Subject: Quick-change chuck for pallet robots

Hello,

We build robot cells that load pallets into milling machines, and we hire many of them out by the month. Hired cells run day and night and nobody spares them. We need a pneumatic quick-change chuck for the robot, with a matching half for each pallet. We would take 300 sets a year and aim to pay no more than €1,200 a set.

The payload is 160 kg, centred 250 mm out from the coupling seat. When a pallet catches on a door, the coupling sees up to 600 Nm of tilt and 1,600 Nm of twist. A pallet must not drop when air or power fails. It must return to within 0.1 mm at the coupling for 300,000 changes, among chips and coolant that nobody wipes away. The robot must know whether a pallet is seated and whether the lock is open or shut.

The robot's plate has four M8 threads on 142 × 45 mm and 6 mm dowel holes at (72.5, 9) and (−72.5, −9) mm from its centre. Its upper edge is cut back for cables over the middle 100 mm. Air is 6 bar, at times 5, in 6 mm tube; signals are 24 V.

Our pallets are 55 mm thick. The end face has two M8 threads 70 mm apart, 20 mm above the underside. The underside has two M10 threads 128 mm apart, 12 mm from that face. The edge between them has a 2 mm chamfer.

Room is tight: 175 mm long, 70 mm wide plus 30 mm above for hoses and leads, and 100 mm from plate to pallet. Under the pallet you may use 15 mm, for 60 mm from its edge. Both halves together may weigh 3.5 kg.

We understand that you have the usual machine shop, with some welding, sheet metal and printing, and suppliers for castings, forgings, mouldings, springs, heat treatment and coatings.

Regards,
Purchasing, cell division

---

**A large moment on a narrow seat**

The payload at rest makes 160 × 9.81 × 0.25 = 392 Nm. The width limit leaves little room to resist it. I put four seating pads on 96 × 40 mm, so a central pull acts 20 mm from the lower pair. At rest the payload then asks 392 / 0.020 = 19.6 kN of the pull, and the 600 Nm peak asks 30 kN.

A piston that pulls directly can't do this. Even one that filled the whole 175 × 70 mm outline would give 12,250 mm² × 0.6 N/mm² = 7.4 kN, and nothing once the air failed. The lock must multiply a small force, and springs must close it.

**Eight balls and a two-step cam**

A pull stud on the pallet's half enters a socket in the chuck. Eight 10 mm balls in the socket's windows close behind its 30 mm head, driven in by a cam ring that slides outside.

The clamping ramp is 8°. Under boost the balls meet the stud at about 47°, so the ideal ratio is tan 47° / tan 8° = 7.6. I estimate that about 4 is left with greased contacts.

The balls must retreat from a radius of 17 to 20.15 mm to let the head out. At 8° throughout, that takes 3.15 / tan 8° = 22 mm of stroke. A 50° lead-in does most of it, and the stroke is 7.8 mm. Between the two lies a short level land. If a load ever pushed the cam back down the ramp, the balls would yield 2 × tan 8° = 0.28 mm from their drawn place and then rest where no load on the stud can move the cam.

**An oblong piston**

The cam ring needs a 52 mm bore. A round cylinder inside 70 mm of width, with 3.5 mm walls, is 63 mm across. That leaves 990 mm² in front of the piston, or 0.5 kN at 5 bar. The springs need 1.59 kN to open.

So the piston is oblong, in a 132 × 56 mm cylinder of 5,890 mm². In front it has 3,760 mm², which gives 1.88 kN at 5 bar. Air behind it adds 2.8 kN at 6 bar as a boost.

Eight springs of 2 mm wire, 14 mm across and 9 N/mm each, give 8 × 9 × 14.3 = 1.03 kN when clamped. They stand in two lobes that reach 13 mm forward of the piston. Without the lobes the open springs would have 17 mm of room, less than their solid length of about 25 mm. Open, each wire sees 1.25 × 8 × 199 × 12 / (π × 2³) = 950 MPa, so the springs are shot-peened and preset.

**Taking the twist far out**

A key on the 45 mm socket would see 1,600 / 0.0225 = 71 kN. Two 8 mm hardened pins, 104 mm apart, see 15.4 kN each. They enter hardened bushes in the chuck. Ears on the adapter overlap the chuck's sloping ends with 0.14 mm of clearance and stand behind the pins as a second stop. A 5° taper in the socket's mouth centres the stud.

**Aluminium, with steel where things touch**

The adapter's block, 159 × 63 × 27.5 mm, would weigh 2.2 kg in steel and 0.77 kg in aluminium. That difference alone would break the mass limit. Body, cover, adapter and piston are therefore 7075-T6, anodised, the piston hard anodised.

Hard use falls on steel. Socket, pads and bushes are hardened 420 stainless, which suits coolant. The cam ring is 100Cr6, hardened through. The stud is 16MnCr5 with a 1.5 mm case at 60 HRC.

At 300 sets a year and this price, casting or forging tools don't pay, since every bore and seat would be machined anyway. The aluminium pieces are milled from plate or block, with round-cornered pockets that a cutter can reach. The round ones are turned, hardened and ground only on fits and contact faces. Small pressed pads and bushes cost less than a hard steel face.

**Keeping chips off the seats**

The third air line is sealed from the lock's two chambers. It feeds a groove round the socket, then galleries to a 1 mm jet in each pad, another under each bush and three jets in each slope. Four more 1 mm jets lead from the groove into the socket just behind its taper, so that air blows out over it. The pads stand 0.5 mm above the body, so the adapter lands on four small faces. The groove lies under the shoulder that carries the stud's pull, so I keep it shallow, 52 mm across in a 49 mm bore, with a bay over each gallery.

Once the stud shuts the socket's mouth, trapped air at 6 bar would push the cam toward open with (52² − 40²) × π / 4 × 0.6 = 520 N, half of what the springs give. Two 3 mm vents in the chuck's underside let it out. The clamped cam leaves 13.4 mm² of them open against the four jets' 3.1 mm², so about 0.7 bar or 60 N remains. The robot starts the purge before it opens the lock, so that the vents blow outward. It stops the purge once the pallet is seated, before the boost moves the cam partly over them.

**Signals and hoses**

Two magnets in the piston work two slot-mounted switches, one for open and one for clamped. A flat inductive sensor lies 0.5 mm from the seated adapter. The switch leads leave backward through the plate's cut-back edge, and the sensor's lead loops over the top. Three M5 elbows take the 6 mm tubes. Switches, sensor, elbows, balls, pins, O-rings and screws are all bought.

**Holding the pallet by two faces**

The adapter bolts to the pallet's end face with two M8 screws, and an 11.5 mm shelf takes the M10 screws underneath. Tilting about the pallet's chamfered edge, 600 Nm asks 600 / 0.018 / 2 = 16.7 kN of each M8. Tightened to 32 Nm, each holds about 32 / (0.2 × 0.008) = 20 kN. A torque wrench's scatter of about a quarter can leave 15 kN, which is just enough if the shelf takes a tenth of the peak, as I estimate; a test must show that it does. The shelf's root has a 2 mm radius, which the pallet's chamfer clears.

**Closing and opening the lock safely**

Socket, balls, piston, springs and cover are closed in a bench press and held by four M4 screws. This cartridge keeps its own spring force, so it slides into the body unloaded, and eight more M4 screws hold it there. Elbows, switches and sensor follow. In service the stud is the wearing piece, and one M12 screw changes it once the pallet is off the adapter.

**Check against the brief**

- *Payload, 160 kg at 250 mm:* missed at 5 bar, to be tested at 6 bar. I estimate a pull of 15 kN boosted and 4.6 kN on springs. Boosted, the upper pads go slack somewhere between 15 × 20 = 300 Nm and, reckoned to the pads' outer edges, about 410 Nm. The payload's 392 Nm lies in that band at 6 bar; at 5 bar the pull is about 13 kN, and they are slack by about 360 Nm. On springs alone they go slack by about 125 Nm. Beyond that the wedged lock holds the pallet, but the seat can open slightly. For 19.6 kN both lock lines need a pressure booster, set to more than (19.6 / 3.9 − 1.03) / 2.8 × 6 = 8.6 bar, since the balls gain less pull as they sink deeper; a pull test must show whether the elbows' limit of 10 bar is enough. The booster's price, the load on cam and cover and the cam's stroke left for wear have to be worked out.
- *600 Nm tilt:* to be tested, as a peak only. The stud's core sees 30,000 / 302 = 99 MPa, but its flank will bed in slightly. Whether the 0.9 mm of cam stroke left for wear covers that must be reckoned. The corner of the purge groove is good for perhaps ten thousand such loads. A crack there could drop a pallet: the corner must be reshaped to outlast 300,000 changes at 19.6 kN plus the peaks, perhaps with less purge air.
- *1,600 Nm twist:* to be tested, as a peak only. Pin bending is 15,400 × 4.55 / 50.3 = 1,390 MPa. The pins' fatigue and the pressure on their aluminium seats are still to be calculated.
- *No drop without air or power:* to be tested at full payload. The springs close the lock and the level land keeps it closed by its shape, but the robot's valve must vent the unlock line.
- *Return within 0.1 mm:* to be tested. The drawn play is 0.01 mm round the stud and about 0.03 mm each way at the pins. Both bushes are round, so their pitch must be held closely on every pallet.
- *300,000 changes, chips and coolant:* missed until the purge groove's corner is stronger; the rest is to be tested. Without jets of their own, the socket's mouth and the bushes would gather chips. Their six jets add 4.7 mm² to the others' 9.9 mm², all behind an elbow with 4.9 mm². The line therefore still takes about 300 l/min, but each pad and slope jet gets about a third less than it would without them. The test must show whether that is enough, and whether fine dirt gets past the balls. It must also show whether coolant or dirt enters by the vents while the purge is off, and whether the air that leaves by them strips grease from the balls and cam.
- *Signals:* to be tested. Three sensors give them, but the inductive one's 2 mm range shrinks to well under half on aluminium, which leaves little margin over the 0.5 mm gap. If that proves too little, the adapter needs a steel target.
- *Working at 5 bar:* to be tested. 1.88 kN stands against 1.59 kN of springs and about 0.15 kN of seal drag. The lock therefore needs 1,740 / 3,760 = 0.46 N/mm² or 4.6 bar, and must be tested with the purge blowing, which may pull the supply down. A lock run dry may stick, and there is no release by hand. Before release I must set a greasing interval and find a safe way to free a stuck lock.
- *Robot plate and pallet patterns:* met in position, with M8 on 142 × 45 mm and dowels at (72.5, 9) and (−72.5, −9) mm, then M8 70 mm and M10 128 mm apart. The screws reach 10 mm into the plate, and 25 mm (M8) and 11 mm (M10) into the pallet; the buyer has yet to confirm threads that deep. The M8 screws in the pallet's end face must be kept tight, or the shelf carries the moment alone. Medium threadlocker secures them.
- *Length:* met, 159 mm, and the sensor's lead stays inside 175 mm.
- *Width:* met, 63 mm of 70, with fittings 15 mm and the lead about 23 mm above, of 30.
- *Plate to pallet:* met, 88 mm of 100.
- *Under the pallet:* met, 11.5 mm of 15, for 54 mm of 60.
- *Mass:* to be tested by weighing; 3.0 kg by estimate.
- *Price:* not costed, so €1,200 a set isn't shown; all pieces and assembly need pricing at 300 sets a year. Milling without tools, small hard inserts and bought standard parts serve it.

The model that follows has neither the booster nor the stronger corner yet. I won't release the chuck before both are in.

design.py (build123d, millimetres) builds the pieces and their assembly, and ends with product, the parts list, where each made piece names the folder of its shop programs. Its other words: bodies: what moves as one, the first standing still; joins: how the copies of a body hold; joints: a tree, each at 0 in the pose drawn; after: joints that move first; flexible: thin and springy; stops: copies that meet at the end of a range; followers: pushed along until they touch; springs: their two ends; cables: drawn only; order: each copy with the way it comes from, and how far; show: about six seconds of the product at work; stands: false if it is held, hung or bolted down; mounted: what a wall, door or bench holds; comes_out: pulls right out; hosted: borne by the machine named in part_of; part_of: the larger machine; carries: the load of its use; yearly: how many are made in a year; spec: the ratings, loads, sizes and flows of such a product; aside: pushed off its place meanwhile; drives: what moves each axis; tools: tool points with their payload. Part 1 of 2:

FILE: design.py
"""Pneumatic pallet quick-change chuck with its pallet adapter.

Springs push an oblong piston forward; its cam ring drives eight balls behind the head of the pull stud.
Air in front of the piston unlocks, air behind it boosts the pull, and a third line, sealed from both, blows the seats clean.
The chuck's own axes: X along its length, Y toward the ports, Z along the socket from the robot face.
"""
from math import acos, cos, pi, radians, sin, sqrt, tan

from build123d import *


# Body
LENGTH, WIDTH, HEIGHT, CORNER_R = 159, 63, 60, 10
FACE_LENGTH, SLOPE = 125.2, 25
FACE_CHAMFER, SLOPE_CHAMFER, LEAD_IN, EDGE = 1, 0.6, 0.5, 0.3
SEAL_LEAD, SEAL_LEAD_ANGLE = 0.4, 30  # the lead-in of each edge that an O-ring passes
SEAL_LEAD_L = SEAL_LEAD / tan(radians(SEAL_LEAD_ANGLE))
SEAT_Z = HEIGHT + 0.5  # the four pads alone carry the adapter; they are ground as a set, to suit their body
MOUNT_X, MOUNT_Y, MOUNT_SEAT_Z, MOUNT_SCREW_L = 71, 22.5, 20, 30
M8_HOLE, M8_COUNTERBORE = 9, 14
RIM_FOOT, RIM_SIDE, RIM_DEPTH = 0.9, 0.25, 0.5  # a chamfer blunts each counterbore's thin rim in the slope
DOWEL_AT = [(72.5, 9), (-72.5, -9)]
DOWEL_D, DOWEL_L, DOWEL_DEPTH = 6, 24, 16.5
DOWEL_BOSS_D, DOWEL_BOSS_GAP = 10, 0.2  # a boss holds each dowel through the cover, right to the robot's plate
LABEL_L, LABEL_W, LABEL_T, LABEL_Z, LABEL_GAP = 35, 10, 0.5, 14.5, 0.2

# Front face
PAD_X, PAD_Y, PAD_D, PAD_T, PAD_JET_D = 48, 20, 15, 5, 1
BUSH_X, BUSH_D, PIN_D = 52, 12, 8
BUSH_L = 7.8  # its seat ends clear of the middle jet
PRESS, PIN_PRESS, PIN_PLAY = 0.04, 0.02, 0.08  # pads and bushes are ground over size; seats of the m6 pins are reamed under size
SENSOR_X, SENSOR_Y, SENSOR_W, SENSOR_L, SENSOR_T, SENSOR_GAP = 32, 9.5, 8, 16, 4.7, 0.2
SENSOR_SCREW_Y, SENSOR_RELIEF_D, NOTCH_FLARE, NOTCH_R = 21.5, 3, 4, 8
SENSOR_FLOOR_Z = HEIGHT - SENSOR_T  # flush with the face, 0.5 from the seated adapter
SENSOR_SCREW_HEAD, SENSOR_COUNTERSINK = 5.5, 5.8

# Cover
COVER_T, POST_X, POST_Y, COVER_GAP = 4.5, 64, 17, 0.1
POST_R, SPIGOT_H, SPRING_FLOOR_Z, RECESS_D, RECESS_Z = 7, 4, 1.8, 50.4, 5.5
COVER_SINK = 0.3  # the cover stays clear of the robot's plate, which the body's posts and bosses bear on
COVER_SCREW_AT = [(sx * x, sy * y) for x, y in ((34, 26.5), (55, 24.5)) for sx in (1, -1) for sy in (1, -1)]
SOCKET_SCREW_R, COVER_SCREW_L, COVER_SCREW_HEAD = 13, 12, 8.96
M4_HOLE, M4_COUNTERSINK, M4_THREAD_DEPTH = 4.5, 9.2, 9
CLOCK_PIN_D, CLOCK_PIN_L, CLOCK_PIN_Z, CLOCK_HOLE_D, CLOCK_HOLE_DEPTH = 4, 16, 0.5, 4.2, 12  # clocks the socket to the cover

# Cylinder. Two lobes of the piston hold the springs and reach forward, each side of the bridge with the rod seal.
OVAL_R, OVAL_LEAN, OVAL_END_X, OVAL_CORNER_R = 28, 10, 66, 12
MOUTH_RELIEF, MOUTH_RELIEF_Z = 0.5, 11.2  # the wall stands back here, so that the piston's seal passes the boost slot untouched
CYLINDER_FLOOR_Z, LOBE_X, LOBE_H, LOBE_R, LOBE_GAP = 31.5, 31, 13, 10.5, 0.5
ROD_BORE, ROD_SEAL_Z, ROD_END_Z, SHOULDER_Z = 52, 34, 46.8, 53.5
PISTON_T, PISTON_GAP, PISTON_SEAL_Z, SPIGOT_GAP = 12, 0.1, 6, 0.1
MAGNET_D, MAGNET_L, MAGNET_Y, MAGNET_POCKET_DEPTH, GLUE_GAP = 4, 8, 17.6, 10, 0.1
SPRING_AT = [(sx * x, sy * 7.7) for x in (40, 55.4) for sx in (1, -1) for sy in (1, -1)]
# The springs are of patented wire EN 10270-1 DH, with ground ends, shot-peened, preset and matched within 5%
SPRING_D, SPRING_WIRE, SPRING_COILS, SPRING_FREE, SPRING_POCKET_D, SPRING_POCKET_DEPTH = 14, 2, 10.5, 52.5, 14.5, 23.5
UNLOCK_STROKE, SPARE_STROKE = 7.8, 2.7  # both from the clamped position; the boost uses two thirds of the spare, the rest is for wear

# O-rings: cord, gland depth, groove width
MOVING_CORD, MOVING_GLAND, MOVING_GROOVE = 2, 1.7, 2.5
STILL_CORD, STILL_GLAND, STILL_GROOVE = 1.5, 1.2, 2
FACE_CORD, FACE_GLAND = 1, 0.8  # under each elbow's hexagon and on the boost drilling
COVER_SEAL_Z, SLEEVE_SEAL_Z, FLANGE_SEAL_Z, NOSE_SEAL_Z, TAIL_SEAL_BORE = COVER_T + SPIGOT_H / 2, 20, 48.6, 58, 33

# Socket
RING_D, MOUTH_D, MOUTH_L, MOUTH_TAPER, SOCKET_BORE = 45, 32, 8, 5, 30.2
RING_Z = SEAT_Z - 0.2  # clear of the seated adapter
SOCKET_FLOOR_Z, M10_HOLE, M10_COUNTERBORE, CENTRE_SEAT_Z = 25.5, 11, 17.5, 14
SLEEVE_D, FLANGE_D, STOP_Z, PILOT_D = 40, 49, 46.5, 16
PILOT_Z = 0.02  # the pilot's end is ground to suit its body: a centre screw draws it onto the robot's plate, and leaves the cover unloaded
TAIL_PRELOAD = 0.04  # the socket is ground so much too long: the cover springs, and keeps it on the body's shoulder
TAIL_Z = RECESS_Z - TAIL_PRELOAD
RUNNING, LOCATING, FLOATING = 0.04, 0.02, 0.14  # play on the diameter, taken off the shaft
RELIEF_W, PILOT_RELIEF_W, RELIEF_DEPTH, GRIND_STOCK = 1, 1.3, 0.3, 0.15
BALL_D, BALL_COUNT, BALL_Z = 10, 8, 39
WINDOW_D, WINDOW_SEAT_ANGLE = 10.06, 20  # a conical seat keeps each ball out of the bore
WINDOW_Z = BALL_Z - (WINDOW_D - BALL_D) / 2  # a clamping ball bears on its window's front wall
BALL_ANGLES = [(k + 0.5) * 360 / BALL_COUNT for k in range(BALL_COUNT)]
BALL_CLAMPED_R, BALL_IN_R = 17, 16.45  # on the stud, and on its seat

# Pull stud
STUD_SPIGOT_D, STUD_SPIGOT_L, NECK_D, STUD_HEAD_D, STUD_L = 25, 5, 24, 30, 33.5
STUD_SPIGOT_PLAY, HEAD_CLEARANCE, STUD_THREAD, STUD_SCREW_L = 0.01, 0.15, 12, 35
# The flank is hollow where the balls bear and runs on as a cone into a shallow groove. Its contact angle, drawn unloaded,
# is 47 degrees under boost, and no wear takes it under the cone's
FLANK_R, CONTACT_ANGLE, CONE_ANGLE, FLANK_EDGE = 5.9, 62, 35, 0.1
STUD_GROOVE_D, STUD_GROOVE_R, STUD_GROOVE_END, STUD_GROOVE_RUN_OUT = 23, 3, 20, 2
BALL_OPEN_R = STUD_HEAD_D / 2 + HEAD_CLEARANCE + BALL_D / 2

# Cam ring; its heights are measured from its tail. Each ball runs in a track of nearly its own radius:
# a clamping ramp, a level land that no load can push the cam back over, and a steep lead-in. The balls keep the ring clocked.
# Greased (friction 0.08), it pulls 4.6 kN on the springs and 15 kN boosted.
# Air at 5 bar draws it out again up to a friction of 0.17, and at 6 bar up to 0.2.
HUB_D, HUB_SEAL_Z, TRACK_BORE, GUIDE_L = 46, 10, 41, 16
RAMP_ANGLE, RAMP_AHEAD, RAMP_RUN_OUT, LEAD_ANGLE = 8, 2, 1.8, 50
TRACK_R, TRACK_END_R, VALLEY_R, RIDGE_R = 5.25, 5.35, 3, 5.5
CLIP_GROOVE_D, CLIP_GROOVE_W, CLIP_T, CLIP_W, PISTON_ON_CAM = 44.8, 1.6, 1.5, 2.3, 3.2  # snap ring and groove to DIN 9927, 46 mm
CAM_Z = RECESS_Z + UNLOCK_STROKE
CAM_L = STOP_Z - SPARE_STROKE - CAM_Z
PISTON_Z = CAM_Z + PISTON_ON_CAM
SPRING_FITTED = PISTON_Z + SPRING_POCKET_DEPTH - SPRING_FLOOR_Z

# Air: M5 ports for elbows with 6 mm tube
PORT_X, PORT_Z, PURGE_PORT_Z = 26.5, 33, 50
ELBOW_STUB, ELBOW_AXIS, ELBOW_REACH = 3.5, 10, 15.5
PORT_THREAD_DEPTH, PORT_DRILL_DEPTH = 4.8, 6
UNLOCK_HOLE_D, UNLOCK_WELL_Y, UNLOCK_WELL_D, UNLOCK_WELL_DEPTH = 2.5, 20, 6, 4
UNLOCK_HOLE_Z = PORT_Z + 0.7  # off the port's centre, to leave a wall to the cylinder's floor
BOOST_Y, BOOST_HOLE_D, BOOST_SLOT_AT, BOOST_SLOT_D, BOOST_SLOT_Z, BOOST_SLOT_W = 28, 3, (25.5, 21.8), 12, 8.5, 2.5
BOOST_SEAT_D = 5.2  # the cover shuts the drilling on an O-ring
# The purge port and both galleries end blind and meet in a ring groove, which the socket's flange and nose seals shut off
# The groove lies under the shoulder that carries the stud's pull, so it is shallow and runs into its bays on tangents
PURGE_RING_D, PURGE_RING_Z, PURGE_RING_W, PURGE_BAY_D, PURGE_BAY_X, GALLERY_END_X = 52, 50, 2, 32, 14, 28.5
PURGE_TANGENT = acos((PURGE_RING_D - PURGE_BAY_D) / 2 / PURGE_BAY_X)
GALLERY_X, GALLERY_Z, PLUG_L, PLUG_THREAD_DEPTH = 56, 48.5, 5, 6.5
END_PLUG_X, END_PLUG_SEAT_D = 66, 5.2  # M5, since no finer drill reaches so deep
JET_D, JET_Z, JET_PITCH, JET_DEPTH = 1.2, 54, 8, 10.5
MIDDLE_JET_DEPTH = 8.5  # it ends in the long gallery, where a deburring tool reaches it through the end plug's hole
PAD_FEED_W, PAD_FEED_L = 3, 5.8
SEAT_JET_D = 1  # under each bush, and from the ring groove into the socket behind its taper
VENT_D, VENT_X, VENT_Z = 3, 6, 45  # in the underside, ahead of the clamped cam: they let out the air that the stud shuts in
TAP_DRILL = {3: 2.5, 4: 3.3, 5: 4.2, 12: 10.2}
DRILL_POINT, REAM_STOCK, THREAD_RUN_OUT = 118, 0.2, 2
SENSOR_THREAD_DEPTH, SENSOR_SCREW_L = 6.5, 10

# Switch grooves: C-slots for 4 mm round cylinder switches
GROOVE_X, GROOVE_D, GROOVE_Y, GROOVE_W, GROOVE_RUN_OUT = 41.5, 4.3, 28.8, 3, 4
GROOVE_EYE_D, GROOVE_EYE_DEPTH = 4.5, 4  # each ends in a round eye
GROOVE_END_Z = {-1: 43, 1: 50}  # open, clamped
SWITCH_D, SWITCH_L, SWITCH_RIB, SWITCH_SCREW_Z, SWITCH_SCREW_L = 4, 20, 2.3, 17, 4
SWITCH_Z = {-1: 13, 1: 24.5}  # each is set to the edge of its magnet's field
LEAD_D, PLUG_GRIP_D = 2.2, 7.5

# Adapter; its heights are measured from the seat
ADAPTER_T, EAR_H, EAR_GAP = 27.5, 15, 0.15
SHELF_Y, SHELF_L, SHELF_SIDE_L, SHELF_TIP_X, SHELF_ARC_R, SHELF_EDGE_R = -20, 54, 20, 44.5, 60, 5
SHELF_ROOT_R = 2  # eases the notch at the shelf's root; a chamfer of that size on the pallet's edge clears it
STUD_COUNTERBORE, STUD_COUNTERBORE_DEPTH, M12_HOLE, WASHER_T = 22, 14.5, 13.5, 2
LONG_SCREW_X, LONG_SCREW_L, LONG_SCREW_SEAT = 35, 40, 12.5
SHELF_SCREW_X, SHELF_SCREW_Z, SHELF_SCREW_L, SHELF_SCREW_SINK = 64, 39.5, 16, 6.5
PIN_L, PIN_DEPTH = 32, 24.2

PAD_AT = [(sx * PAD_X, sy * PAD_Y) for sx in (1, -1) for sy in (1, -1)]
MOUNT_AT = [(sx * MOUNT_X, sy * MOUNT_Y) for sx in (1, -1) for sy in (1, -1)]
SOCKET_SCREW_AT = [(SOCKET_SCREW_R * cos(radians(a)), SOCKET_SCREW_R * sin(radians(a))) for a in (45, 135, 225, 315)]
PORT_AT = [(-PORT_X, PORT_Z), (0, PURGE_PORT_Z), (PORT_X, PORT_Z)]  # unlock, purge, boost
BOTTOM = (Align.CENTER, Align.CENTER, Align.MIN)


# ---------------------------------------------------------------- shared outlines and features

def slope_x(z):
    """Half the body's length on its slope at height z."""
    return FACE_LENGTH / 2 + (HEIGHT - z) * tan(radians(SLOPE))


def slope_plane(side, z):
    """The slope at that end, with its origin at height z and its x along the width."""
    return Plane((side * slope_x(z), 0, z), (0, side, 0), (side * cos(radians(SLOPE)), 0, sin(radians(SLOPE))))


def side_plane(side, x, z):
    """The long side, facing outward."""
    return Plane((x, side * WIDTH / 2, z), (1, 0, 0), (0, side, 0))


def end_plane(side, x, z):
    return Plane((side * x, 0, z), (0, 1, 0), (side, 0, 0))


def oval(inset=0):
    """The outline of the cylinder, drawn in by inset: an arc round the socket, leaning flanks, and square ends with round corners."""
    lean, middle, corner = radians(OVAL_LEAN), OVAL_R - inset, OVAL_CORNER_R - inset
    x = OVAL_END_X - OVAL_CORNER_R
    y = (OVAL_R - OVAL_CORNER_R - x * sin(lean)) / cos(lean)
    with BuildSketch() as sketch:
        with BuildLine():
            crown = RadiusArc((0, middle), (middle * sin(lean), middle * cos(lean)), middle)
            flank = Line(crown @ 1, (x + corner * sin(lean), y + corner * cos(lean)))
            turn = RadiusArc(flank @ 1, (x + corner, y), corner)
            Line(turn @ 1, (x + corner, 0))
            mirror(about=Plane.XZ)
            mirror(about=Plane.YZ)
        make_face()
    return sketch.sketch


def lobe(side, inset=0, gap=0):
    """The end of that outline beyond the bridge."""
    with BuildSketch() as sketch:
        add(oval(inset))
        split(bisect_by=Plane((side * (LOBE_X + gap), 0, 0), z_dir=(side, 0, 0)))
        fillet(sketch.vertices().group_by(Axis.X)[0 if side > 0 else -1], LOBE_R)
    return sketch.sketch


def oval_groove(z, width, inset):
    """The room of an O-ring groove that runs round an oval."""
    return extrude(Pos(0, 0, z - width / 2) * (oval(-1) - oval(inset)), width, dir=(0, 0, 1), mode=Mode.PRIVATE)


def oval_cone(z, inset, step):
    """The room of a seal's lead-in that narrows by step to the oval of that inset."""
    rise = step / tan(radians(SEAL_LEAD_ANGLE))
    return loft([Pos(0, 0, z) * oval(inset - step), Pos(0, 0, z + rise) * oval(inset)], ruled=True, mode=Mode.PRIVATE)


def posts(gap=0):
    """The body's four corner posts, which the cover leaves free."""
    size = 40
    with BuildSketch() as sketch:
        with GridLocations(2 * (POST_X - gap) + size, 2 * (POST_Y - gap) + size, 2, 2):
            RectangleRounded(size, size, POST_R + gap)
    return sketch.sketch


def half_section(points):
    """A turned piece's half section from (radius, height) points."""
    with BuildSketch(Plane.XZ) as sketch:
        with BuildLine():
            Polyline(points, close=True)
        make_face()
    return sketch.sketch


def ring_groove(z, width, root_d, outer_d):
    return half_section([(root_d / 2, z - width / 2), (outer_d / 2, z - width / 2), (outer_d / 2, z + width / 2), (root_d / 2, z + width / 2)])


def ellipse(across, along):
    with BuildSketch() as sketch:
        Ellipse(along, across, rotation=90)
    return sketch.sketch


def relief(z, d):
    """The round-bottomed groove at a ground shoulder, with its middle at height z."""
    with BuildSketch(Plane.XZ) as sketch:
        with Locations((d / 2 - RELIEF_DEPTH, z)):
            SlotOverall(2 * RELIEF_W, RELIEF_W, align=(Align.MIN, Align.CENTER))
    return sketch.sketch


def point_length(d, angle=DRILL_POINT):
    return d / 2 / tan(radians(angle / 2))


def hole_tool(*steps, mouth=0, point=True):
    """The room of a stepped hole down from z = 0: (diameter, depth) pairs, a chamfer at the mouth, a drill point."""
    points, top = [(0, 0)], 0
    for k, (d, depth) in enumerate(steps):
        points += [(d / 2 + mouth, 0), (d / 2, -mouth)] if mouth and k == 0 else [(d / 2, -top)]
        points.append((d / 2, -depth))
        top = depth
    points.append((0, -top - point * point_length(steps[-1][0])))
    return revolve(half_section(points), Axis.Z, mode=Mode.PRIVATE)


def cut_at(tool, *places):
    for place in places:
        add(tool.moved(place.location if isinstance(place, Plane) else place), mode=Mode.SUBTRACT)


def from_back(x, y, z):
    return Plane((x, y, z), (1, 0, 0), (0, 0, -1))


# ---------------------------------------------------------------- made pieces

def rim_ellipse(depth):
    """Half axes of the chamfer round a counterbore, across and along the slope, at that depth under the slope."""
    return M8_COUNTERBORE / 2 + RIM_SIDE - depth, M8_COUNTERBORE / 2 / sin(radians(SLOPE)) - depth


def rim_plane(x, y):
    """The slope at the middle of that chamfer, which lies a little toward the foot."""
    side = 1 if x > 0 else -1
    z = HEIGHT - (abs(x) - FACE_LENGTH / 2) / tan(radians(SLOPE)) - RIM_FOOT * cos(radians(SLOPE))
    return slope_plane(side, z).shift_origin((side * slope_x(z), y, z))


def sensor_pocket():
    """Left, right and low side of the presence sensor's pocket, and where the left one begins to flare."""
    flare = WIDTH / 2 - sqrt(NOTCH_R ** 2 - (NOTCH_R - NOTCH_FLARE) ** 2)
    return SENSOR_X - SENSOR_W / 2 - SENSOR_GAP, SENSOR_X + SENSOR_W / 2 + SENSOR_GAP, SENSOR_Y - SENSOR_GAP, flare


def purge_ring():
    """The outline of the purge groove: an arc round the socket, straight flanks, and a bay over each gallery."""
    ring, bay = PURGE_RING_D / 2, PURGE_BAY_D / 2
    with BuildSketch() as sketch:
        with BuildLine():
            crown = RadiusArc((0, ring), (ring * cos(PURGE_TANGENT), ring * sin(PURGE_TANGENT)), ring)
            flank = Line(crown @ 1, (PURGE_BAY_X + bay * cos(PURGE_TANGENT), bay * sin(PURGE_TANGENT)))
            RadiusArc(flank @ 1, (PURGE_BAY_X + bay, 0), bay)
            mirror(about=Plane.XZ)
            mirror(about=Plane.YZ)
        make_face()
    return sketch.sketch


def make_body():
    with BuildPart() as body:
        with BuildSketch():
            RectangleRounded(LENGTH, WIDTH, CORNER_R)
        extrude(amount=HEIGHT)

        # Slopes, and the chamfers round the front face and down the slopes
        drop = FACE_CHAMFER / (1 - tan(radians(SLOPE)))
        half = [(slope_x(0), 0), (slope_x(HEIGHT - drop), HEIGHT - drop), (FACE_LENGTH / 2 - FACE_CHAMFER, HEIGHT)]
        with BuildSketch(Plane.XZ):
            Polygon(*half, *[(-x, z) for x, z in reversed(half)], align=None)
        extrude(amount=WIDTH, both=True, mode=Mode.INTERSECT)
        with BuildSketch(Plane.YZ):
            with Locations((WIDTH / 2, HEIGHT), (-WIDTH / 2, HEIGHT)):
                RegularPolygon(FACE_CHAMFER, 4)
        extrude(amount=LENGTH, both=True, mode=Mode.SUBTRACT)
        for side in (1, -1):
            slope = slope_plane(side, HEIGHT)
            with BuildSketch(Plane(slope.origin, slope.x_dir, slope.y_dir)):
                with GridLocations(WIDTH, 0, 2, 1):
                    RegularPolygon(SLOPE_CHAMFER, 4)
            extrude(amount=HEIGHT, both=True, mode=Mode.SUBTRACT)

        # Cover seat between the corner posts and the dowels' bosses
        with BuildSketch():
            Rectangle(LENGTH + 2, WIDTH + 2)
            add(posts(), mode=Mode.SUBTRACT)
            with Locations(*DOWEL_AT):
                Circle(DOWEL_BOSS_D / 2, mode=Mode.SUBTRACT)
        extrude(amount=COVER_T, mode=Mode.SUBTRACT)

        # Cylinder with its relieved mouth and the lobes' pockets
        extrude(Pos(0, 0, COVER_T) * oval(), CYLINDER_FLOOR_Z - COVER_T, dir=(0, 0, 1), mode=Mode.SUBTRACT)
        extrude(Pos(0, 0, COVER_T) * oval(-MOUTH_RELIEF), MOUTH_RELIEF_Z - COVER_T, dir=(0, 0, 1), mode=Mode.SUBTRACT)
        add([oval_cone(COVER_T, -MOUTH_RELIEF, SEAL_LEAD), oval_cone(MOUTH_RELIEF_Z, 0, MOUTH_RELIEF)], mode=Mode.SUBTRACT)
        for side in (1, -1):
            extrude(Pos(0, 0, CYLINDER_FLOOR_Z) * lobe(side), LOBE_H, dir=(0, 0, 1), mode=Mode.SUBTRACT)

        # Cam ring's bore with its seal groove; seats of the socket's flange and ring, and the shoulder between them
        rod, flange, ring = ROD_BORE / 2, FLANGE_D / 2, RING_D / 2
        revolve(half_section([(0, CYLINDER_FLOOR_Z), (rod + EDGE, CYLINDER_FLOOR_Z), (rod, CYLINDER_FLOOR_Z + EDGE), (rod, ROD_END_Z),
                              (flange + SEAL_LEAD, ROD_END_Z), (flange, ROD_END_Z + SEAL_LEAD_L), (flange, SHOULDER_Z),
                              (ring + SEAL_LEAD, SHOULDER_Z), (ring, SHOULDER_Z + SEAL_LEAD_L), (ring, HEIGHT - EDGE), (ring + EDGE, HEIGHT), (0, HEIGHT)]),
                Axis.Z, mode=Mode.SUBTRACT)
        revolve(ring_groove(ROD_SEAL_Z, MOVING_GROOVE, ROD_BORE - 2, ROD_BORE - FLOATING + 2 * MOVING_GLAND), Axis.Z, mode=Mode.SUBTRACT)

        # Mounting screws, dowels and cover screws
        cut_at(hole_tool((M8_COUNTERBORE, HEIGHT - MOUNT_SEAT_Z), (M8_HOLE, HEIGHT)), *[Pos(x, y, HEIGHT) for x, y in MOUNT_AT])
        rim = loft([Pos(0, 0, -depth) * ellipse(*rim_ellipse(depth)) for depth in (-EDGE, RIM_DEPTH)], mode=Mode.PRIVATE)
        cut_at(rim, *[rim_plane(x, y) for x, y in MOUNT_AT])
        cut_at(hole_tool((DOWEL_D - PIN_PRESS, DOWEL_DEPTH), (DOWEL_D - REAM_STOCK, DOWEL_DEPTH + 1), mouth=EDGE), *[from_back(x, y, 0) for x, y in DOWEL_AT])
        cut_at(hole_tool((4, M4_THREAD_DEPTH), (TAP_DRILL[4], M4_THREAD_DEPTH + THREAD_RUN_OUT)), *[from_back(x, y, COVER_T) for x, y in COVER_SCREW_AT])

        # Seats of pads and bushes
        cut_at(hole_tool((PAD_D, HEIGHT - SEAT_Z + PAD_T), mouth=EDGE, point=False), *[Pos(x, y, HEIGHT) for x, y in PAD_AT])
        cut_at(hole_tool((BUSH_D, BUSH_L), (SEAT_JET_D, HEIGHT - GALLERY_Z), mouth=EDGE, point=False), *[Pos(s * BUSH_X, 0, HEIGHT) for s in (1, -1)])

        # Presence sensor's pocket, with corner reliefs and a flared notch for the lead
        left, right, low, high = sensor_pocket()
        with BuildSketch(Plane.XY.offset(SENSOR_FLOOR_Z)):
            with BuildLine():
                walls = Polyline((left, high), (left, low), (right, low), (right, WIDTH / 2), (left - NOTCH_FLARE, WIDTH / 2))
                RadiusArc(walls @ 1, walls @ 0, NOTCH_R)
            make_face()
            with Locations((SENSOR_X, low + SENSOR_RELIEF_D / 2)):
                SlotCenterToCenter(right - left, SENSOR_RELIEF_D)
        extrude(amount=HEIGHT - SENSOR_FLOOR_Z, mode=Mode.SUBTRACT)
        cut_at(hole_tool((3, SENSOR_THREAD_DEPTH), (TAP_DRILL[3], SENSOR_THREAD_DEPTH + THREAD_RUN_OUT)), Pos(SENSOR_X, SENSOR_SCREW_Y, SENSOR_FLOOR_Z))

        # Unlock port through a well into the front chamber; boost port down the wall and through a slot into the rear chamber
        cut_at(hole_tool((5, PORT_THREAD_DEPTH), (TAP_DRILL[5], PORT_DRILL_DEPTH), point=False), *[side_plane(1, x, z) for x, z in PORT_AT])
        cut_at(hole_tool((UNLOCK_HOLE_D, WIDTH / 2 - UNLOCK_WELL_Y)), side_plane(1, -PORT_X, UNLOCK_HOLE_Z))
        cut_at(hole_tool((UNLOCK_WELL_D, UNLOCK_WELL_DEPTH), point=False), from_back(-PORT_X, UNLOCK_WELL_Y, CYLINDER_FLOOR_Z))
        cut_at(hole_tool((BOOST_SEAT_D, FACE_GLAND), (BOOST_HOLE_D, PORT_Z - COVER_T)), from_back(PORT_X, BOOST_Y, COVER_T))
        with Locations((*BOOST_SLOT_AT, BOOST_SLOT_Z)):
            Cylinder(BOOST_SLOT_D / 2, BOOST_SLOT_W, align=BOTTOM, mode=Mode.SUBTRACT)

        # Purge: ring groove with a bay toward each gallery, galleries along and across, pad feeds and slope jets
        extrude(Pos(0, 0, PURGE_RING_Z) * purge_ring(), PURGE_RING_W, dir=(0, 0, 1), mode=Mode.SUBTRACT)
        for side in (1, -1):
            start = LENGTH / 2 - END_PLUG_X
            cut_at(hole_tool((END_PLUG_SEAT_D, start), (5, start + PLUG_THREAD_DEPTH), (TAP_DRILL[5], LENGTH / 2 - GALLERY_END_X)), end_plane(side, LENGTH / 2, GALLERY_Z))
            cut_at(hole_tool((5, PLUG_THREAD_DEPTH), (TAP_DRILL[5], WIDTH / 2), point=False), *[side_plane(s, side * GALLERY_X, GALLERY_Z) for s in (1, -1)])
            cut_at(hole_tool((JET_D, JET_DEPTH)), *[slope_plane(side, JET_Z).location * Pos(k * JET_PITCH, 0) for k in (-1, 1)])
            cut_at(hole_tool((JET_D, MIDDLE_JET_DEPTH)), slope_plane(side, JET_Z))
        with BuildSketch(Plane.XY.offset(GALLERY_Z)):
            with GridLocations(2 * PAD_X + PAD_FEED_L, 2 * PAD_Y, 2, 2):
                SlotCenterToCenter(PAD_FEED_L, PAD_FEED_W)
        extrude(amount=SEAT_Z - PAD_T - GALLERY_Z, mode=Mode.SUBTRACT)

        # Vents from the room ahead of the cam ring
        cut_at(hole_tool((VENT_D, (WIDTH - ROD_BORE) / 2 + 2)), *[side_plane(-1, s * VENT_X, VENT_Z) for s in (1, -1)])

        # Switch grooves and label recesses
        for side, end in GROOVE_END_Z.items():
            cut_at(hole_tool((GROOVE_D, end - GROOVE_RUN_OUT)), from_back(side * GROOVE_X, GROOVE_Y, 0))
            with BuildSketch(side_plane(1, side * GROOVE_X, 0)):
                Rectangle(GROOVE_W, 2 * end - GROOVE_EYE_D)
            extrude(amount=GROOVE_Y - WIDTH / 2, mode=Mode.SUBTRACT)
            cut_at(hole_tool((GROOVE_EYE_D, GROOVE_EYE_DEPTH), point=False), side_plane(1, side * GROOVE_X, end - GROOVE_EYE_D / 2))
            with BuildSketch(end_plane(side, LENGTH / 2, LABEL_Z)):
                SlotOverall(LABEL_L, LABEL_W)
            extrude(amount=-LABEL_T, mode=Mode.SUBTRACT)
    return body.part


def make_cover():
    top = COVER_T + SPIGOT_H
    with BuildPart() as cover:
        with BuildSketch(Plane.XY.offset(COVER_SINK)):
            Rectangle(LENGTH, WIDTH)
            add(posts(COVER_GAP), mode=Mode.SUBTRACT)
            with GridLocations(2 * GROOVE_X, 0, 2, 1):
                with Locations((0, GROOVE_Y)):
                    Circle(GROOVE_D / 2, mode=Mode.SUBTRACT)
                    Rectangle(GROOVE_W, WIDTH / 2, align=(Align.CENTER, Align.MIN), mode=Mode.SUBTRACT)
        extrude(amount=COVER_T - COVER_SINK)

        # Sealed spigot; recess with the socket's pilot bore, tail seal and clocking pin; spring pockets
        extrude(Pos(0, 0, COVER_T) * oval(SPIGOT_GAP - MOUTH_RELIEF), SPIGOT_H, dir=(0, 0, 1))
        chamfer(cover.edges().group_by(Axis.Z)[-1], EDGE)
        add(oval_groove(COVER_SEAL_Z, STILL_GROOVE, STILL_GLAND - MOUTH_RELIEF), mode=Mode.SUBTRACT)
        cut_at(hole_tool((RECESS_D, top - RECESS_Z), mouth=EDGE, point=False), Pos(0, 0, top))
        cut_at(hole_tool((PILOT_D, RECESS_Z), mouth=LEAD_IN), Pos(0, 0, RECESS_Z))
        cut_at(hole_tool((CLOCK_PIN_D - PIN_PRESS, RECESS_Z), mouth=EDGE), Pos(SOCKET_SCREW_R, 0, RECESS_Z))
        revolve(ring_groove(RECESS_Z - STILL_GLAND / 2, STILL_GLAND, TAIL_SEAL_BORE, TAIL_SEAL_BORE + 2 * STILL_GROOVE), Axis.Z, mode=Mode.SUBTRACT)
        cut_at(hole_tool((SPRING_POCKET_D, top - SPRING_FLOOR_Z), mouth=EDGE, point=False), *[Pos(x, y, top) for x, y in SPRING_AT])

        with Locations(*[from_back(x, y, COVER_SINK) for x, y in COVER_SCREW_AT + SOCKET_SCREW_AT]):
            CounterSinkHole(M4_HOLE / 2, M4_COUNTERSINK / 2, RECESS_Z, 90)
        cut_at(hole_tool((DOWEL_BOSS_D + 2 * DOWEL_BOSS_GAP, COVER_T), point=False), *[from_back(x, y, 0) for x, y in DOWEL_AT])
    return cover.part


def make_piston():
    top = PISTON_T + LOBE_H
    with BuildPart() as piston:
        extrude(oval(PISTON_GAP), PISTON_T, dir=(0, 0, 1))
        for side in (1, -1):
            extrude(Pos(0, 0, PISTON_T) * lobe(side, PISTON_GAP, LOBE_GAP), LOBE_H, dir=(0, 0, 1))
        chamfer(piston.edges().group_by(Axis.Z)[0] + piston.edges().group_by(Axis.Z)[-1], LEAD_IN)
        hub = HUB_D / 2
        revolve(half_section([(0, 0), (hub + EDGE, 0), (hub, EDGE), (hub, PISTON_T - SEAL_LEAD_L), (hub + SEAL_LEAD, PISTON_T), (0, PISTON_T)]),
                Axis.Z, mode=Mode.SUBTRACT)
        add(oval_groove(PISTON_SEAL_Z, MOVING_GROOVE, MOVING_GLAND), mode=Mode.SUBTRACT)
        cut_at(hole_tool((SPRING_POCKET_D, SPRING_POCKET_DEPTH), mouth=EDGE, point=False), *[from_back(x, y, 0) for x, y in SPRING_AT])
        cut_at(hole_tool((MAGNET_D + GLUE_GAP, MAGNET_POCKET_DEPTH), mouth=EDGE, point=False), *[Pos(s * GROOVE_X, MAGNET_Y, top) for s in (1, -1)])
    return piston.part


def cam_outside():
    hub, rod, shoulder = (HUB_D - RUNNING) / 2, (ROD_BORE - FLOATING) / 2, PISTON_ON_CAM + PISTON_T
    return [(hub - EDGE, 0), (hub, EDGE), (hub, shoulder), (rod - EDGE, shoulder), (rod, shoulder + EDGE), (rod, CAM_L - SEAL_LEAD_L), (rod - SEAL_LEAD, CAM_L)]


def cam_inside():
    """Guide bore, lead-in for the sleeve seal, and the wider bore that the tracks lie in."""
    guide, wide = SLEEVE_D / 2, TRACK_BORE / 2
    return [(guide + LEAD_IN, 0), (guide, LEAD_IN), (guide, GUIDE_L), (wide, GUIDE_L + (wide - guide) / tan(radians(SEAL_LEAD_ANGLE))),
            (wide, CAM_L - EDGE), (wide + EDGE, CAM_L)]


def track_corners():
    """A ball centre's way along the cam ring: start of the ramp, valley between ramp and land, ridge, and out over the lead-in."""
    ramp, lead, clamped = tan(radians(RAMP_ANGLE)), tan(radians(LEAD_ANGLE)), BALL_Z - CAM_Z
    behind, land = SPARE_STROKE + RAMP_RUN_OUT, BALL_CLAMPED_R + ramp * RAMP_AHEAD
    return [(BALL_CLAMPED_R - ramp * behind, clamped - behind), (land, clamped + RAMP_AHEAD),
            (land, clamped + UNLOCK_STROKE - (BALL_OPEN_R - land) / lead), (BALL_OPEN_R + lead, clamped + UNLOCK_STROKE + 1)]


def track_path():
    with BuildLine(Plane.XZ) as path:
        FilletPolyline(track_corners(), radius=[VALLEY_R, RIDGE_R])
    return path.wire()


def track_start():
    """The plane across a track at the start of its ramp, with its origin on the ramp's axis."""
    (r, z), tilt = track_corners()[0], radians(RAMP_ANGLE)
    outward = Vector(cos(tilt), 0, -sin(tilt))
    return Plane(Vector(r, 0, z) - outward * (TRACK_R - BALL_D / 2), outward, (sin(tilt), 0, cos(tilt)))


CAM_RELIEF = (PISTON_ON_CAM + PISTON_T - RELIEF_W / 2, HUB_D)


def make_cam_ring():
    path, start = track_path(), track_start()
    with BuildPart() as track:
        with BuildSketch(start):
            Circle(TRACK_R)
            split(bisect_by=Plane.YZ)
        sweep(path=path)
    with BuildPart() as cam:
        revolve(half_section(cam_outside() + cam_inside()[::-1]), Axis.Z)
        revolve(ring_groove(PISTON_ON_CAM - CLIP_GROOVE_W / 2, CLIP_GROOVE_W, CLIP_GROOVE_D, HUB_D), Axis.Z, mode=Mode.SUBTRACT)
        revolve(ring_groove(HUB_SEAL_Z, STILL_GROOVE, HUB_D - 2 * STILL_GLAND, HUB_D), Axis.Z, mode=Mode.SUBTRACT)
        revolve(relief(*CAM_RELIEF), Axis.Z, mode=Mode.SUBTRACT)

        # The tracks, each with a round run-out for the grinding wheel
        for angle in BALL_ANGLES:
            cut_at(track.part, Rot(0, 0, angle))
            with Locations(Rot(0, 0, angle) * start.location * Rot(0, 0, 180)):
                Sphere(TRACK_END_R, mode=Mode.SUBTRACT)
    return cam.part


def taper_r(depth):
    """Radius of the socket's centring taper at that depth under the seat."""
    return MOUTH_D / 2 - depth * tan(radians(MOUTH_TAPER))


def socket_outside():
    """Pilot, tail, sleeve, the cam's stop, flange and ring; heights are those of the chuck."""
    pilot, sleeve, flange, ring = (PILOT_D - FLOATING) / 2, (SLEEVE_D - RUNNING) / 2, (FLANGE_D - FLOATING) / 2, (RING_D - LOCATING) / 2
    return [(pilot - EDGE, PILOT_Z), (pilot, PILOT_Z + EDGE), (pilot, TAIL_Z), (sleeve - LEAD_IN, TAIL_Z), (sleeve, TAIL_Z + LEAD_IN), (sleeve, STOP_Z),
            (flange - EDGE, STOP_Z), (flange, STOP_Z + EDGE), (flange, SHOULDER_Z - EDGE), (flange - EDGE, SHOULDER_Z),
            (ring, SHOULDER_Z), (ring, RING_Z - EDGE), (ring - EDGE, RING_Z)]


def socket_inside():
    bore, throat_z = SOCKET_BORE / 2, SEAT_Z - MOUTH_L - LEAD_IN
    throat, mouth = taper_r(MOUTH_L + LEAD_IN), taper_r(SEAT_Z - RING_Z + LEAD_IN)
    return [(M10_HOLE / 2, PILOT_Z), (M10_HOLE / 2, CENTRE_SEAT_Z), (M10_COUNTERBORE / 2, CENTRE_SEAT_Z), (M10_COUNTERBORE / 2, SOCKET_FLOOR_Z),
            (bore, SOCKET_FLOOR_Z), (bore, throat_z - (throat - bore)), (throat, throat_z), (mouth, RING_Z - LEAD_IN), (mouth + LEAD_IN, RING_Z)]


def window():
    """A window's half section as (radius, distance from the socket's axis): conical seat, then the bore that guides the ball."""
    seat, inner = radians(WINDOW_SEAT_ANGLE), SOCKET_BORE / 2 - 1
    apex = BALL_IN_R - BALL_D / 2 / sin(seat)
    return [((inner - apex) * tan(seat), inner), (WINDOW_D / 2, apex + WINDOW_D / 2 / tan(seat)), (WINDOW_D / 2, SLEEVE_D / 2 + 1)]


# Height, width and root diameter of the grooves for the sleeve, flange and nose seals
SOCKET_GROOVES = [(SLEEVE_SEAL_Z, MOVING_GROOVE, SLEEVE_D - 2 * MOVING_GLAND), (FLANGE_SEAL_Z, STILL_GROOVE, FLANGE_D - 2 * STILL_GLAND),
                  (NOSE_SEAL_Z, STILL_GROOVE, RING_D - 2 * STILL_GLAND)]
SOCKET_RELIEFS = [(STOP_Z - RELIEF_W / 2, SLEEVE_D), (SHOULDER_Z + GRIND_STOCK + RELIEF_W / 2, RING_D)]
PILOT_RELIEF = (TAIL_Z - GRIND_STOCK - PILOT_RELIEF_W / 2, PILOT_RELIEF_W, PILOT_D - 2 * RELIEF_DEPTH)


def make_socket():
    wall = window()
    with BuildPart() as socket:
        revolve(half_section(socket_outside() + socket_inside()[::-1]), Axis.Z)
        for z, width, root in [*SOCKET_GROOVES, PILOT_RELIEF]:
            revolve(ring_groove(z, width, root, FLANGE_D), Axis.Z, mode=Mode.SUBTRACT)
        for z, d in SOCKET_RELIEFS:
            revolve(relief(z, d), Axis.Z, mode=Mode.SUBTRACT)
        room = revolve(half_section([(0, wall[0][1]), *wall, (0, wall[-1][1])]), Axis.Z, mode=Mode.PRIVATE)
        cut_at(room, *[Rot(0, 0, angle) * Location((0, 0, WINDOW_Z), (0, 90, 0)) for angle in BALL_ANGLES])
        cut_at(hole_tool((SEAT_JET_D, (FLANGE_D - SOCKET_BORE) / 2 + 1)),
               *[Rot(0, 0, angle) * Location((FLANGE_D / 2, 0, PURGE_RING_Z + PURGE_RING_W / 2), (0, 90, 0)) for angle in (0, 90, 180, 270)])
        cut_at(hole_tool((4, M4_THREAD_DEPTH), (TAP_DRILL[4], M4_THREAD_DEPTH + THREAD_RUN_OUT)), *[from_back(x, y, TAIL_Z) for x, y in SOCKET_SCREW_AT])
        cut_at(hole_tool((CLOCK_HOLE_D, CLOCK_HOLE_DEPTH), mouth=EDGE), from_back(SOCKET_SCREW_R, 0, TAIL_Z))
    return socket.part


def pad_outside():
    r = (PAD_D + PRESS) / 2
    return [(r - LEAD_IN, 0), (r, LEAD_IN), (r, PAD_T - EDGE), (r - EDGE, PAD_T)]


def make_pad():
    with BuildPart() as pad:
        revolve(half_section([(0, 0), *pad_outside(), (0, PAD_T)]), Axis.Z)
        Hole(PAD_JET_D / 2)
    return pad.part


def bush_outside():
    r = (BUSH_D + PRESS) / 2
    return [(r - LEAD_IN, 0), (r, LEAD_IN), (r, BUSH_L - EDGE), (r - EDGE, BUSH_L)]


def bush_inside():
    r = (PIN_D + PIN_PLAY) / 2  # pressing in closes the bore by 0.02, to 8 D8 for an ISO 8734 pin
    return [(r, 0), (r, BUSH_L - 1), (r + 1, BUSH_L)]


def make_bush():
    with BuildPart() as bush:
        revolve(half_section(bush_outside() + bush_inside()[::-1]), Axis.Z)
    return bush.part


def stud_back():
    """From the spigot's end over the centring collar and the neck into the groove; the seat is at 0."""
    spigot, play = (STUD_SPIGOT_D - STUD_SPIGOT_PLAY) / 2, LOCATING / 2
    collar_top, collar_foot = taper_r(LEAD_IN) - play, taper_r(MOUTH_L) - play
    return [(spigot - 1, STUD_SPIGOT_L), (spigot, STUD_SPIGOT_L - 1), (spigot, 0), (collar_top - LEAD_IN, 0), (collar_top, -LEAD_IN),
            (collar_foot, -MOUTH_L), (NECK_D / 2, -MOUTH_L - (collar_foot - NECK_D / 2)),
            (NECK_D / 2, STUD_GROOVE_RUN_OUT - STUD_GROOVE_END), (STUD_GROOVE_D / 2, -STUD_GROOVE_END)]


def stud_flank(stock=0, steps=1):
    """The groove's fillet and the hollow flank, each as points along its arc; the cone lies between them."""
    contact, cone, offset = radians(CONTACT_ANGLE), radians(CONE_ANGLE), FLANK_R - BALL_D / 2
    r, z = BALL_CLAMPED_R + offset * cos(contact), BALL_Z - SEAT_Z + offset * sin(contact)
    rim = acos((r - STUD_HEAD_D / 2 + FLANK_EDGE) / (FLANK_R - stock))
    fillet_r = STUD_GROOVE_D / 2 + STUD_GROOVE_R
    fillet_z = z + ((r - fillet_r) * cos(cone) - FLANK_R + STUD_GROOVE_R) / sin(cone)

    def arc(r, z, radius, start, end):
        turns = [start + (end - start) * k / steps for k in range(steps + 1)]
        return [(r - (radius - stock) * cos(t), z - (radius - stock) * sin(t)) for t in turns]

    return arc(fillet_r, fillet_z, STUD_GROOVE_R, 0, cone), arc(r, z, FLANK_R, cone, rim)


def stud_head():
    """From the flank's broken edge to the nose."""
    head, edge_z = STUD_HEAD_D / 2, stud_flank()[1][-1][1]
    return [(head, edge_z - 2 * FLANK_EDGE), (head, 2 - STUD_L), (head - 1.5, -STUD_L)]


STUD_RELIEF = (GRIND_STOCK + RELIEF_W / 2, STUD_SPIGOT_D)


def make_pull_stud():
    groove, flank = stud_flank()
    with BuildPart() as stud:
        with BuildSketch(Plane.XZ):
            with BuildLine():
                Polyline(flank[1], *stud_head(), (STUD_THREAD / 2 + 1, -STUD_L), (STUD_THREAD / 2, 1 - STUD_L), (STUD_THREAD / 2, STUD_SPIGOT_L - 1),
                         (STUD_THREAD / 2 + 1, STUD_SPIGOT_L), *stud_back(), groove[0])
                RadiusArc(*groove, -STUD_GROOVE_R)
                Line(groove[1], flank[0])
                RadiusArc(*flank, -FLANK_R)
            make_face()
        revolve(axis=Axis.Z)
        revolve(relief(*STUD_RELIEF), Axis.Z, mode=Mode.SUBTRACT)
    return stud.part


def ear_x(depth):
    """The inner face of the adapter's ear at that depth under the seat."""
    return slope_x(SEAT_Z - depth) + EAR_GAP


def make_adapter():
    tip = ADAPTER_T + SHELF_L
    with BuildPart() as adapter:
        with BuildSketch(Plane.XY.offset(-EAR_H)) as outline:
            Rectangle(LENGTH, WIDTH)
            fillet(outline.vertices().group_by(Axis.Y)[-1], CORNER_R)
            fillet(outline.vertices().group_by(Axis.Y)[0], SHELF_EDGE_R)
        extrude(amount=EAR_H + tip)

        # Seat between the wedge ears, and the hollow corners of the shelf
        with BuildSketch(Plane.XZ):
            Polygon((-ear_x(EAR_H), -EAR_H), (ear_x(EAR_H), -EAR_H), (ear_x(0), 0), (-ear_x(0), 0), align=None)
        extrude(amount=WIDTH, both=True, mode=Mode.SUBTRACT)
        for s in (1, -1):
            with BuildSketch(Plane.XZ):
                with BuildLine():
                    arc = RadiusArc((s * LENGTH / 2, ADAPTER_T + SHELF_SIDE_L), (s * SHELF_TIP_X, tip), s * SHELF_ARC_R)
                    Polyline(arc @ 1, (s * LENGTH / 2, tip), arc @ 0)
                make_face()
            extrude(amount=WIDTH, both=True, mode=Mode.SUBTRACT)

        # Step for the pallet, with a round root
        with BuildSketch(Plane.YZ) as step:
            with Locations((SHELF_Y, ADAPTER_T)):
                Rectangle(WIDTH, SHELF_L, align=(Align.MIN, Align.MIN))
            fillet(step.vertices().group_by(Axis.X)[0].sort_by(Axis.Y)[0], SHELF_ROOT_R)
        extrude(amount=LENGTH, both=True, mode=Mode.SUBTRACT)

        # Stud, pins and pallet screws
        cut_at(hole_tool((STUD_SPIGOT_D, STUD_SPIGOT_L + 0.5), (M12_HOLE, ADAPTER_T), mouth=LEAD_IN), from_back(0, 0, 0))
        cut_at(hole_tool((STUD_COUNTERBORE, STUD_COUNTERBORE_DEPTH), point=False), Pos(0, 0, ADAPTER_T))
        for s in (1, -1):
            cut_at(hole_tool((PIN_D - PIN_PRESS, PIN_DEPTH), (PIN_D - REAM_STOCK, PIN_DEPTH + 1), mouth=EDGE, point=False), from_back(s * BUSH_X, 0, 0))
            cut_at(hole_tool((M8_COUNTERBORE, LONG_SCREW_SEAT), (M8_HOLE, ADAPTER_T)), from_back(s * LONG_SCREW_X, 0, 0))
            cut_at(hole_tool((M10_COUNTERBORE, SHELF_SCREW_SINK), (M10_HOLE, WIDTH / 2 + SHELF_Y)), side_plane(-1, s * SHELF_SCREW_X, SHELF_SCREW_Z))
    return adapter.part


def make_label():
    with BuildPart() as label:
        with BuildSketch():
            SlotOverall(LABEL_L - 2 * LABEL_GAP, LABEL_W - 2 * LABEL_GAP)
        extrude(amount=LABEL_T)
    return label.part


def make_spring():
    with BuildPart() as spring:
        Cylinder(SPRING_D / 2, SPRING_FITTED, align=BOTTOM)
        Hole(SPRING_D / 2 - SPRING_WIRE)
    return spring.part


# ---------------------------------------------------------------- bought pieces

def hex_socket(top, across, depth):
    return extrude(Pos(0, 0, top) * RegularPolygon(across / 2, 6, major_radius=False), -depth, mode=Mode.PRIVATE)


def make_cap_screw(d, length, head_d, head_h, key):
    socket = hex_socket(head_h, key, 0.55 * head_h)
    with BuildPart() as screw:
        revolve(half_section([(0, -length), (d / 2 - 0.6, -length), (d / 2, 0.6 - length), (d / 2, 0), (head_d / 2, 0),
                              (head_d / 2, 0.9 * head_h), (head_d / 2 - 0.1 * head_h, head_h), (0, head_h)]), Axis.Z)
        add(socket, mode=Mode.SUBTRACT)
    return screw.part


def countersunk_section(d, length, head_d):
    return half_section([(0, -length), (0.4 * d, -length), (d / 2, 0.1 * d - length), (d / 2, (d - head_d) / 2), (head_d / 2, 0), (0, 0)])


def make_cover_screw():
    socket = hex_socket(0, 2.5, 1.8)
    with BuildPart() as screw:
        revolve(countersunk_section(4, COVER_SCREW_L, COVER_SCREW_HEAD), Axis.Z)
        add(socket, mode=Mode.SUBTRACT)
    return screw.part


def make_sensor_screw():
    with BuildPart() as screw:
        revolve(countersunk_section(3, SENSOR_SCREW_L, SENSOR_SCREW_HEAD), Axis.Z)
        with BuildSketch(Plane.XZ):
            Polygon((-1.6, 0), (-0.5, -1.7), (0.5, -1.7), (1.6, 0), align=None)
        wing = extrude(amount=0.35, both=True, mode=Mode.PRIVATE)
        cut_at(wing, Rot(0, 0, 45), Rot(0, 0, 135))
    return screw.part


def make_set_screw(d, length, key):
    socket = hex_socket(0, key, 0.39 * length)
    with BuildPart() as screw:
        revolve(half_section([(0, -length), (0.38 * d, -length), (d / 2, 0.12 * d - length), (d / 2, 0), (0, 0)]), Axis.Z)
        add(socket, mode=Mode.SUBTRACT)
    return screw.part


def make_dowel(d, length):
    with BuildPart() as dowel:
        Cylinder(d / 2, length, align=BOTTOM)
        chamfer(dowel.edges().filter_by(GeomType.CIRCLE), 0.1 * d)
    return dowel.part


def make_washer():
    with BuildPart() as washer:
        Cylinder(10, WASHER_T, align=BOTTOM)
        Hole(6.5)
    return washer.part


def make_ball():
    with BuildPart() as ball:
        Sphere(BALL_D / 2)
    return ball.part


def make_magnet():
    with BuildPart() as magnet:
        Cylinder(MAGNET_D / 2, MAGNET_L, align=BOTTOM)
        chamfer(magnet.edges().filter_by(GeomType.CIRCLE), 0.2)
    return magnet.part


def make_o_ring(bore, cord):
    with BuildPart() as ring:
        Torus((bore + cord) / 2, cord / 2)
    return ring.part

def make_oval_seal(cord, inset):
    """A round O-ring as it lies in an oval groove."""
    path = oval(inset).wire()
    with BuildPart() as ring:
        with BuildSketch(Plane(path @ 0, z_dir=path % 0)):
            Circle(cord / 2)
        sweep(path=path)
    return ring.part


def make_circlip():
    """A snap ring without lugs: it clears the cylinder however it is turned."""
    with BuildPart() as clip:
        with BuildSketch():
            Circle(CLIP_GROOVE_D / 2 + CLIP_W)
            Circle(CLIP_GROOVE_D / 2, mode=Mode.SUBTRACT)
            Rectangle(HUB_D, 3, align=(Align.MIN, Align.CENTER), mode=Mode.SUBTRACT)
        extrude(amount=CLIP_T)
    return clip.part


def make_elbow():
    """Push-in elbow: the thread points to -z, the tube enters from +y."""
    neck, barrel, bore, fin = 3.5, 5.2, 1.25, 3
    outlet = Plane((0, 0, ELBOW_AXIS), (1, 0, 0), (0, 1, 0))
    with BuildPart() as elbow:
        with BuildSketch(Plane.XY.offset(0.3)):
            RegularPolygon(5, 6, major_radius=False)
            Circle(4.2, mode=Mode.SUBTRACT)
        extrude(amount=2.9)
        revolve(half_section([(0, -ELBOW_STUB), (2.1, -ELBOW_STUB), (2.5, 0.4 - ELBOW_STUB), (2.5, FACE_GLAND), (3.8, FACE_GLAND), (3.8, 0), (4.6, 0),
                              (4.6, 3.2), (4.9, 3.2), (4.9, 4.3), (4.4, 4.8), (neck, 4.8), (neck, ELBOW_AXIS), (0, ELBOW_AXIS)]), Axis.Z)
        with Locations((0, 0, ELBOW_AXIS)):
            Sphere(neck + 0.1)
        add(outlet * revolve(half_section([(0, 0), (neck - 0.1, 0), (neck - 0.1, 3), (4, 3.4), (4, 5), (barrel - 0.6, 5), (barrel, 5.6), (barrel, 12), (barrel - 0.4, 12.4),
                                           (3.9, 12.4), (3.9, 13.8), (barrel, 13.8), (barrel, ELBOW_REACH - 0.4), (barrel - 0.4, ELBOW_REACH), (0, ELBOW_REACH)]),
                             Axis.Z, mode=Mode.PRIVATE))
        with BuildSketch(Plane.YZ):
            Polygon((-4.3, 4.5), (0, 4.5), (0, ELBOW_AXIS), (5.8, ELBOW_AXIS), (5.8, 14.9), (-3.8, 14.9), (-4.3, 14.4), align=None)
        extrude(amount=fin / 2, both=True)
        cut_at(hole_tool((2 * bore, ELBOW_STUB + ELBOW_AXIS + 1), point=False), from_back(0, 0, -ELBOW_STUB))
        cut_at(hole_tool((6, 10), (2 * bore + 0.3, ELBOW_REACH), point=False), outlet.offset(ELBOW_REACH))
    return elbow.part


SWITCH_LIFT = sqrt(GROOVE_D ** 2 - GROOVE_W ** 2) / 2 - sqrt(SWITCH_D ** 2 - GROOVE_W ** 2) / 2  # its screw jacks it against the groove's lips


def make_switch():
    with BuildPart() as switch:
        with BuildSketch():
            Circle(SWITCH_D / 2)
            Rectangle(GROOVE_W - 0.2, SWITCH_RIB, align=(Align.CENTER, Align.MIN))
        extrude(amount=SWITCH_L)
        with Locations(Plane((0, 0, SWITCH_SCREW_Z), z_dir=(0, 1, 0))):
            Hole(1)
    return switch.part


def make_presence_sensor():
    """Its closed end lies at y = 0, its lead leaves toward +y."""
    with BuildPart() as sensor:
        with BuildSketch():
            RectangleRounded(SENSOR_W, SENSOR_L, 0.8, align=(Align.CENTER, Align.MIN))
        extrude(amount=SENSOR_T)
        with Locations((0, SENSOR_SCREW_Y - SENSOR_Y, SENSOR_T)):
            CounterSinkHole(1.6, SENSOR_COUNTERSINK / 2, SENSOR_T, 90)
        with BuildSketch(Plane.XY.offset(SENSOR_T)):
            with Locations((0, SENSOR_W / 2)):
                Circle(3.2)
                Circle(2.9, mode=Mode.SUBTRACT)
        extrude(amount=-0.2, mode=Mode.SUBTRACT)
        with Locations(Plane((0, SENSOR_L, SENSOR_T / 2), z_dir=(0, 1, 0))):
            Cylinder(1.7, 2.5, align=BOTTOM)
    return sensor.part


GRIP_L, COUPLING_L = 22, 11


def make_plug_grip():
    """The moulded part of an M8 plug; the lead enters at z = 0."""
    r = PLUG_GRIP_D / 2
    with BuildPart() as grip:
        revolve(half_section([(0, 0), (2.4, 0), (3.2, 8), (r, 10), (r, GRIP_L), (0, GRIP_L)]), Axis.Z)
        for z in (12, 14.5, 17):
            revolve(ring_groove(z, 1, PLUG_GRIP_D - 0.8, PLUG_GRIP_D), Axis.Z, mode=Mode.SUBTRACT)
    return grip.part


def make_plug_coupling():
    """The metal end of the plug: snap-in barrel and three pins to IEC 61076-2-104."""
    r = PLUG_GRIP_D / 2
    with BuildPart() as coupling:
        revolve(half_section([(0, 0), (r, 0), (r, 5), (3.25, 5.5), (3.25, COUPLING_L), (2.7, COUPLING_L), (2.7, 5), (0, 5)]), Axis.Z)
        with Locations((1.7, 0, 5), (-1.7, 0, 5), (0, 1.7, 5)):
            Cylinder(0.5, 5, align=BOTTOM)
    return coupling.part


# ---------------------------------------------------------------- assembly

CHUCK = Pos(0, 0, WIDTH / 2) * Rot(0, 0, -90) * Rot(90, 0, 0)
ADAPTER = CHUCK * Pos(0, 0, SEAT_Z)
FLIP = Rot(180, 0, 0)
FRONT, BACK, UP, DOWN, NEAR, FAR = [-1, 0, 0], [1, 0, 0], [0, 0, 1], [0, 0, -1], [0, -1, 0], [0, 1, 0]
PLUG_AT = [(-57, -42), (45, -32), (20, -42)]
PLUG_Y = (PLUG_GRIP_D - WIDTH) / 2
SWITCH_Y = GROOVE_Y + SWITCH_LIFT
SWITCH_TIP_Y = GROOVE_Y - sqrt(GROOVE_D ** 2 - 1.5 ** 2) / 2  # the screw's 1.5 mm tip bears on the groove's floor


def at(x, y, z):
    """A point of the chuck in the product's frame."""
    return [-z, -x, y + WIDTH / 2]


def way(x, y, z):
    """A direction of the chuck in the product's frame."""
    return [-z, -x, y]


def radial(angle):
    return way(cos(radians(angle)), sin(radians(angle)), 0)


if __name__ == "__main__":
    pad, bush, spring, ball, magnet, elbow = make_pad(), make_bush(), make_spring(), make_ball(), make_magnet(), make_elbow()
    switch, grip, coupling, cover_screw = make_switch(), make_plug_grip(), make_plug_coupling(), make_cover_screw()
    gallery_plug, switch_screw = make_set_screw(5, PLUG_L, 2.5), make_set_screw(2, SWITCH_SCREW_L, 0.9)
    dowel, pin = make_dowel(DOWEL_D, DOWEL_L), make_dowel(PIN_D, PIN_L)
    mounting_screw, long_screw = make_cap_screw(8, MOUNT_SCREW_L, 13, 8, 6), make_cap_screw(8, LONG_SCREW_L, 13, 8, 6)
    shelf_screw, elbow_seal = make_cap_screw(10, SHELF_SCREW_L, 16, 6, 7), make_o_ring(5, FACE_CORD)
    washer_z = ADAPTER_T - STUD_COUNTERBORE_DEPTH

    assembly = Compound(children=[
        CHUCK * make_body(),  # Body-1
        CHUCK * make_cover(),  # Cover-1
        CHUCK * make_socket(),  # Socket-1
        CHUCK * Pos(SOCKET_SCREW_R, 0, CLOCK_PIN_Z) * make_dowel(CLOCK_PIN_D, CLOCK_PIN_L),  # Clocking pin-1
        *[CHUCK * Pos(x, y, SEAT_Z - PAD_T) * pad for x, y in PAD_AT],  # Pad
        *[CHUCK * Pos(s * BUSH_X, 0, HEIGHT - BUSH_L) * bush for s in (1, -1)],  # Bush
        CHUCK * end_plane(1, LENGTH / 2 - LABEL_T, LABEL_Z).location * make_label(),  # Label-1
        CHUCK * Pos(0, 0, PISTON_Z) * make_piston(),  # Piston-1
        CHUCK * Pos(0, 0, CAM_Z) * make_cam_ring(),  # Cam ring-1
        CHUCK * Pos(0, 0, PISTON_Z - CLIP_T) * make_circlip(),  # Circlip-1
        *[CHUCK * Pos(s * GROOVE_X, MAGNET_Y, PISTON_Z + PISTON_T + LOBE_H - MAGNET_POCKET_DEPTH) * magnet for s in (-1, 1)],  # Magnet
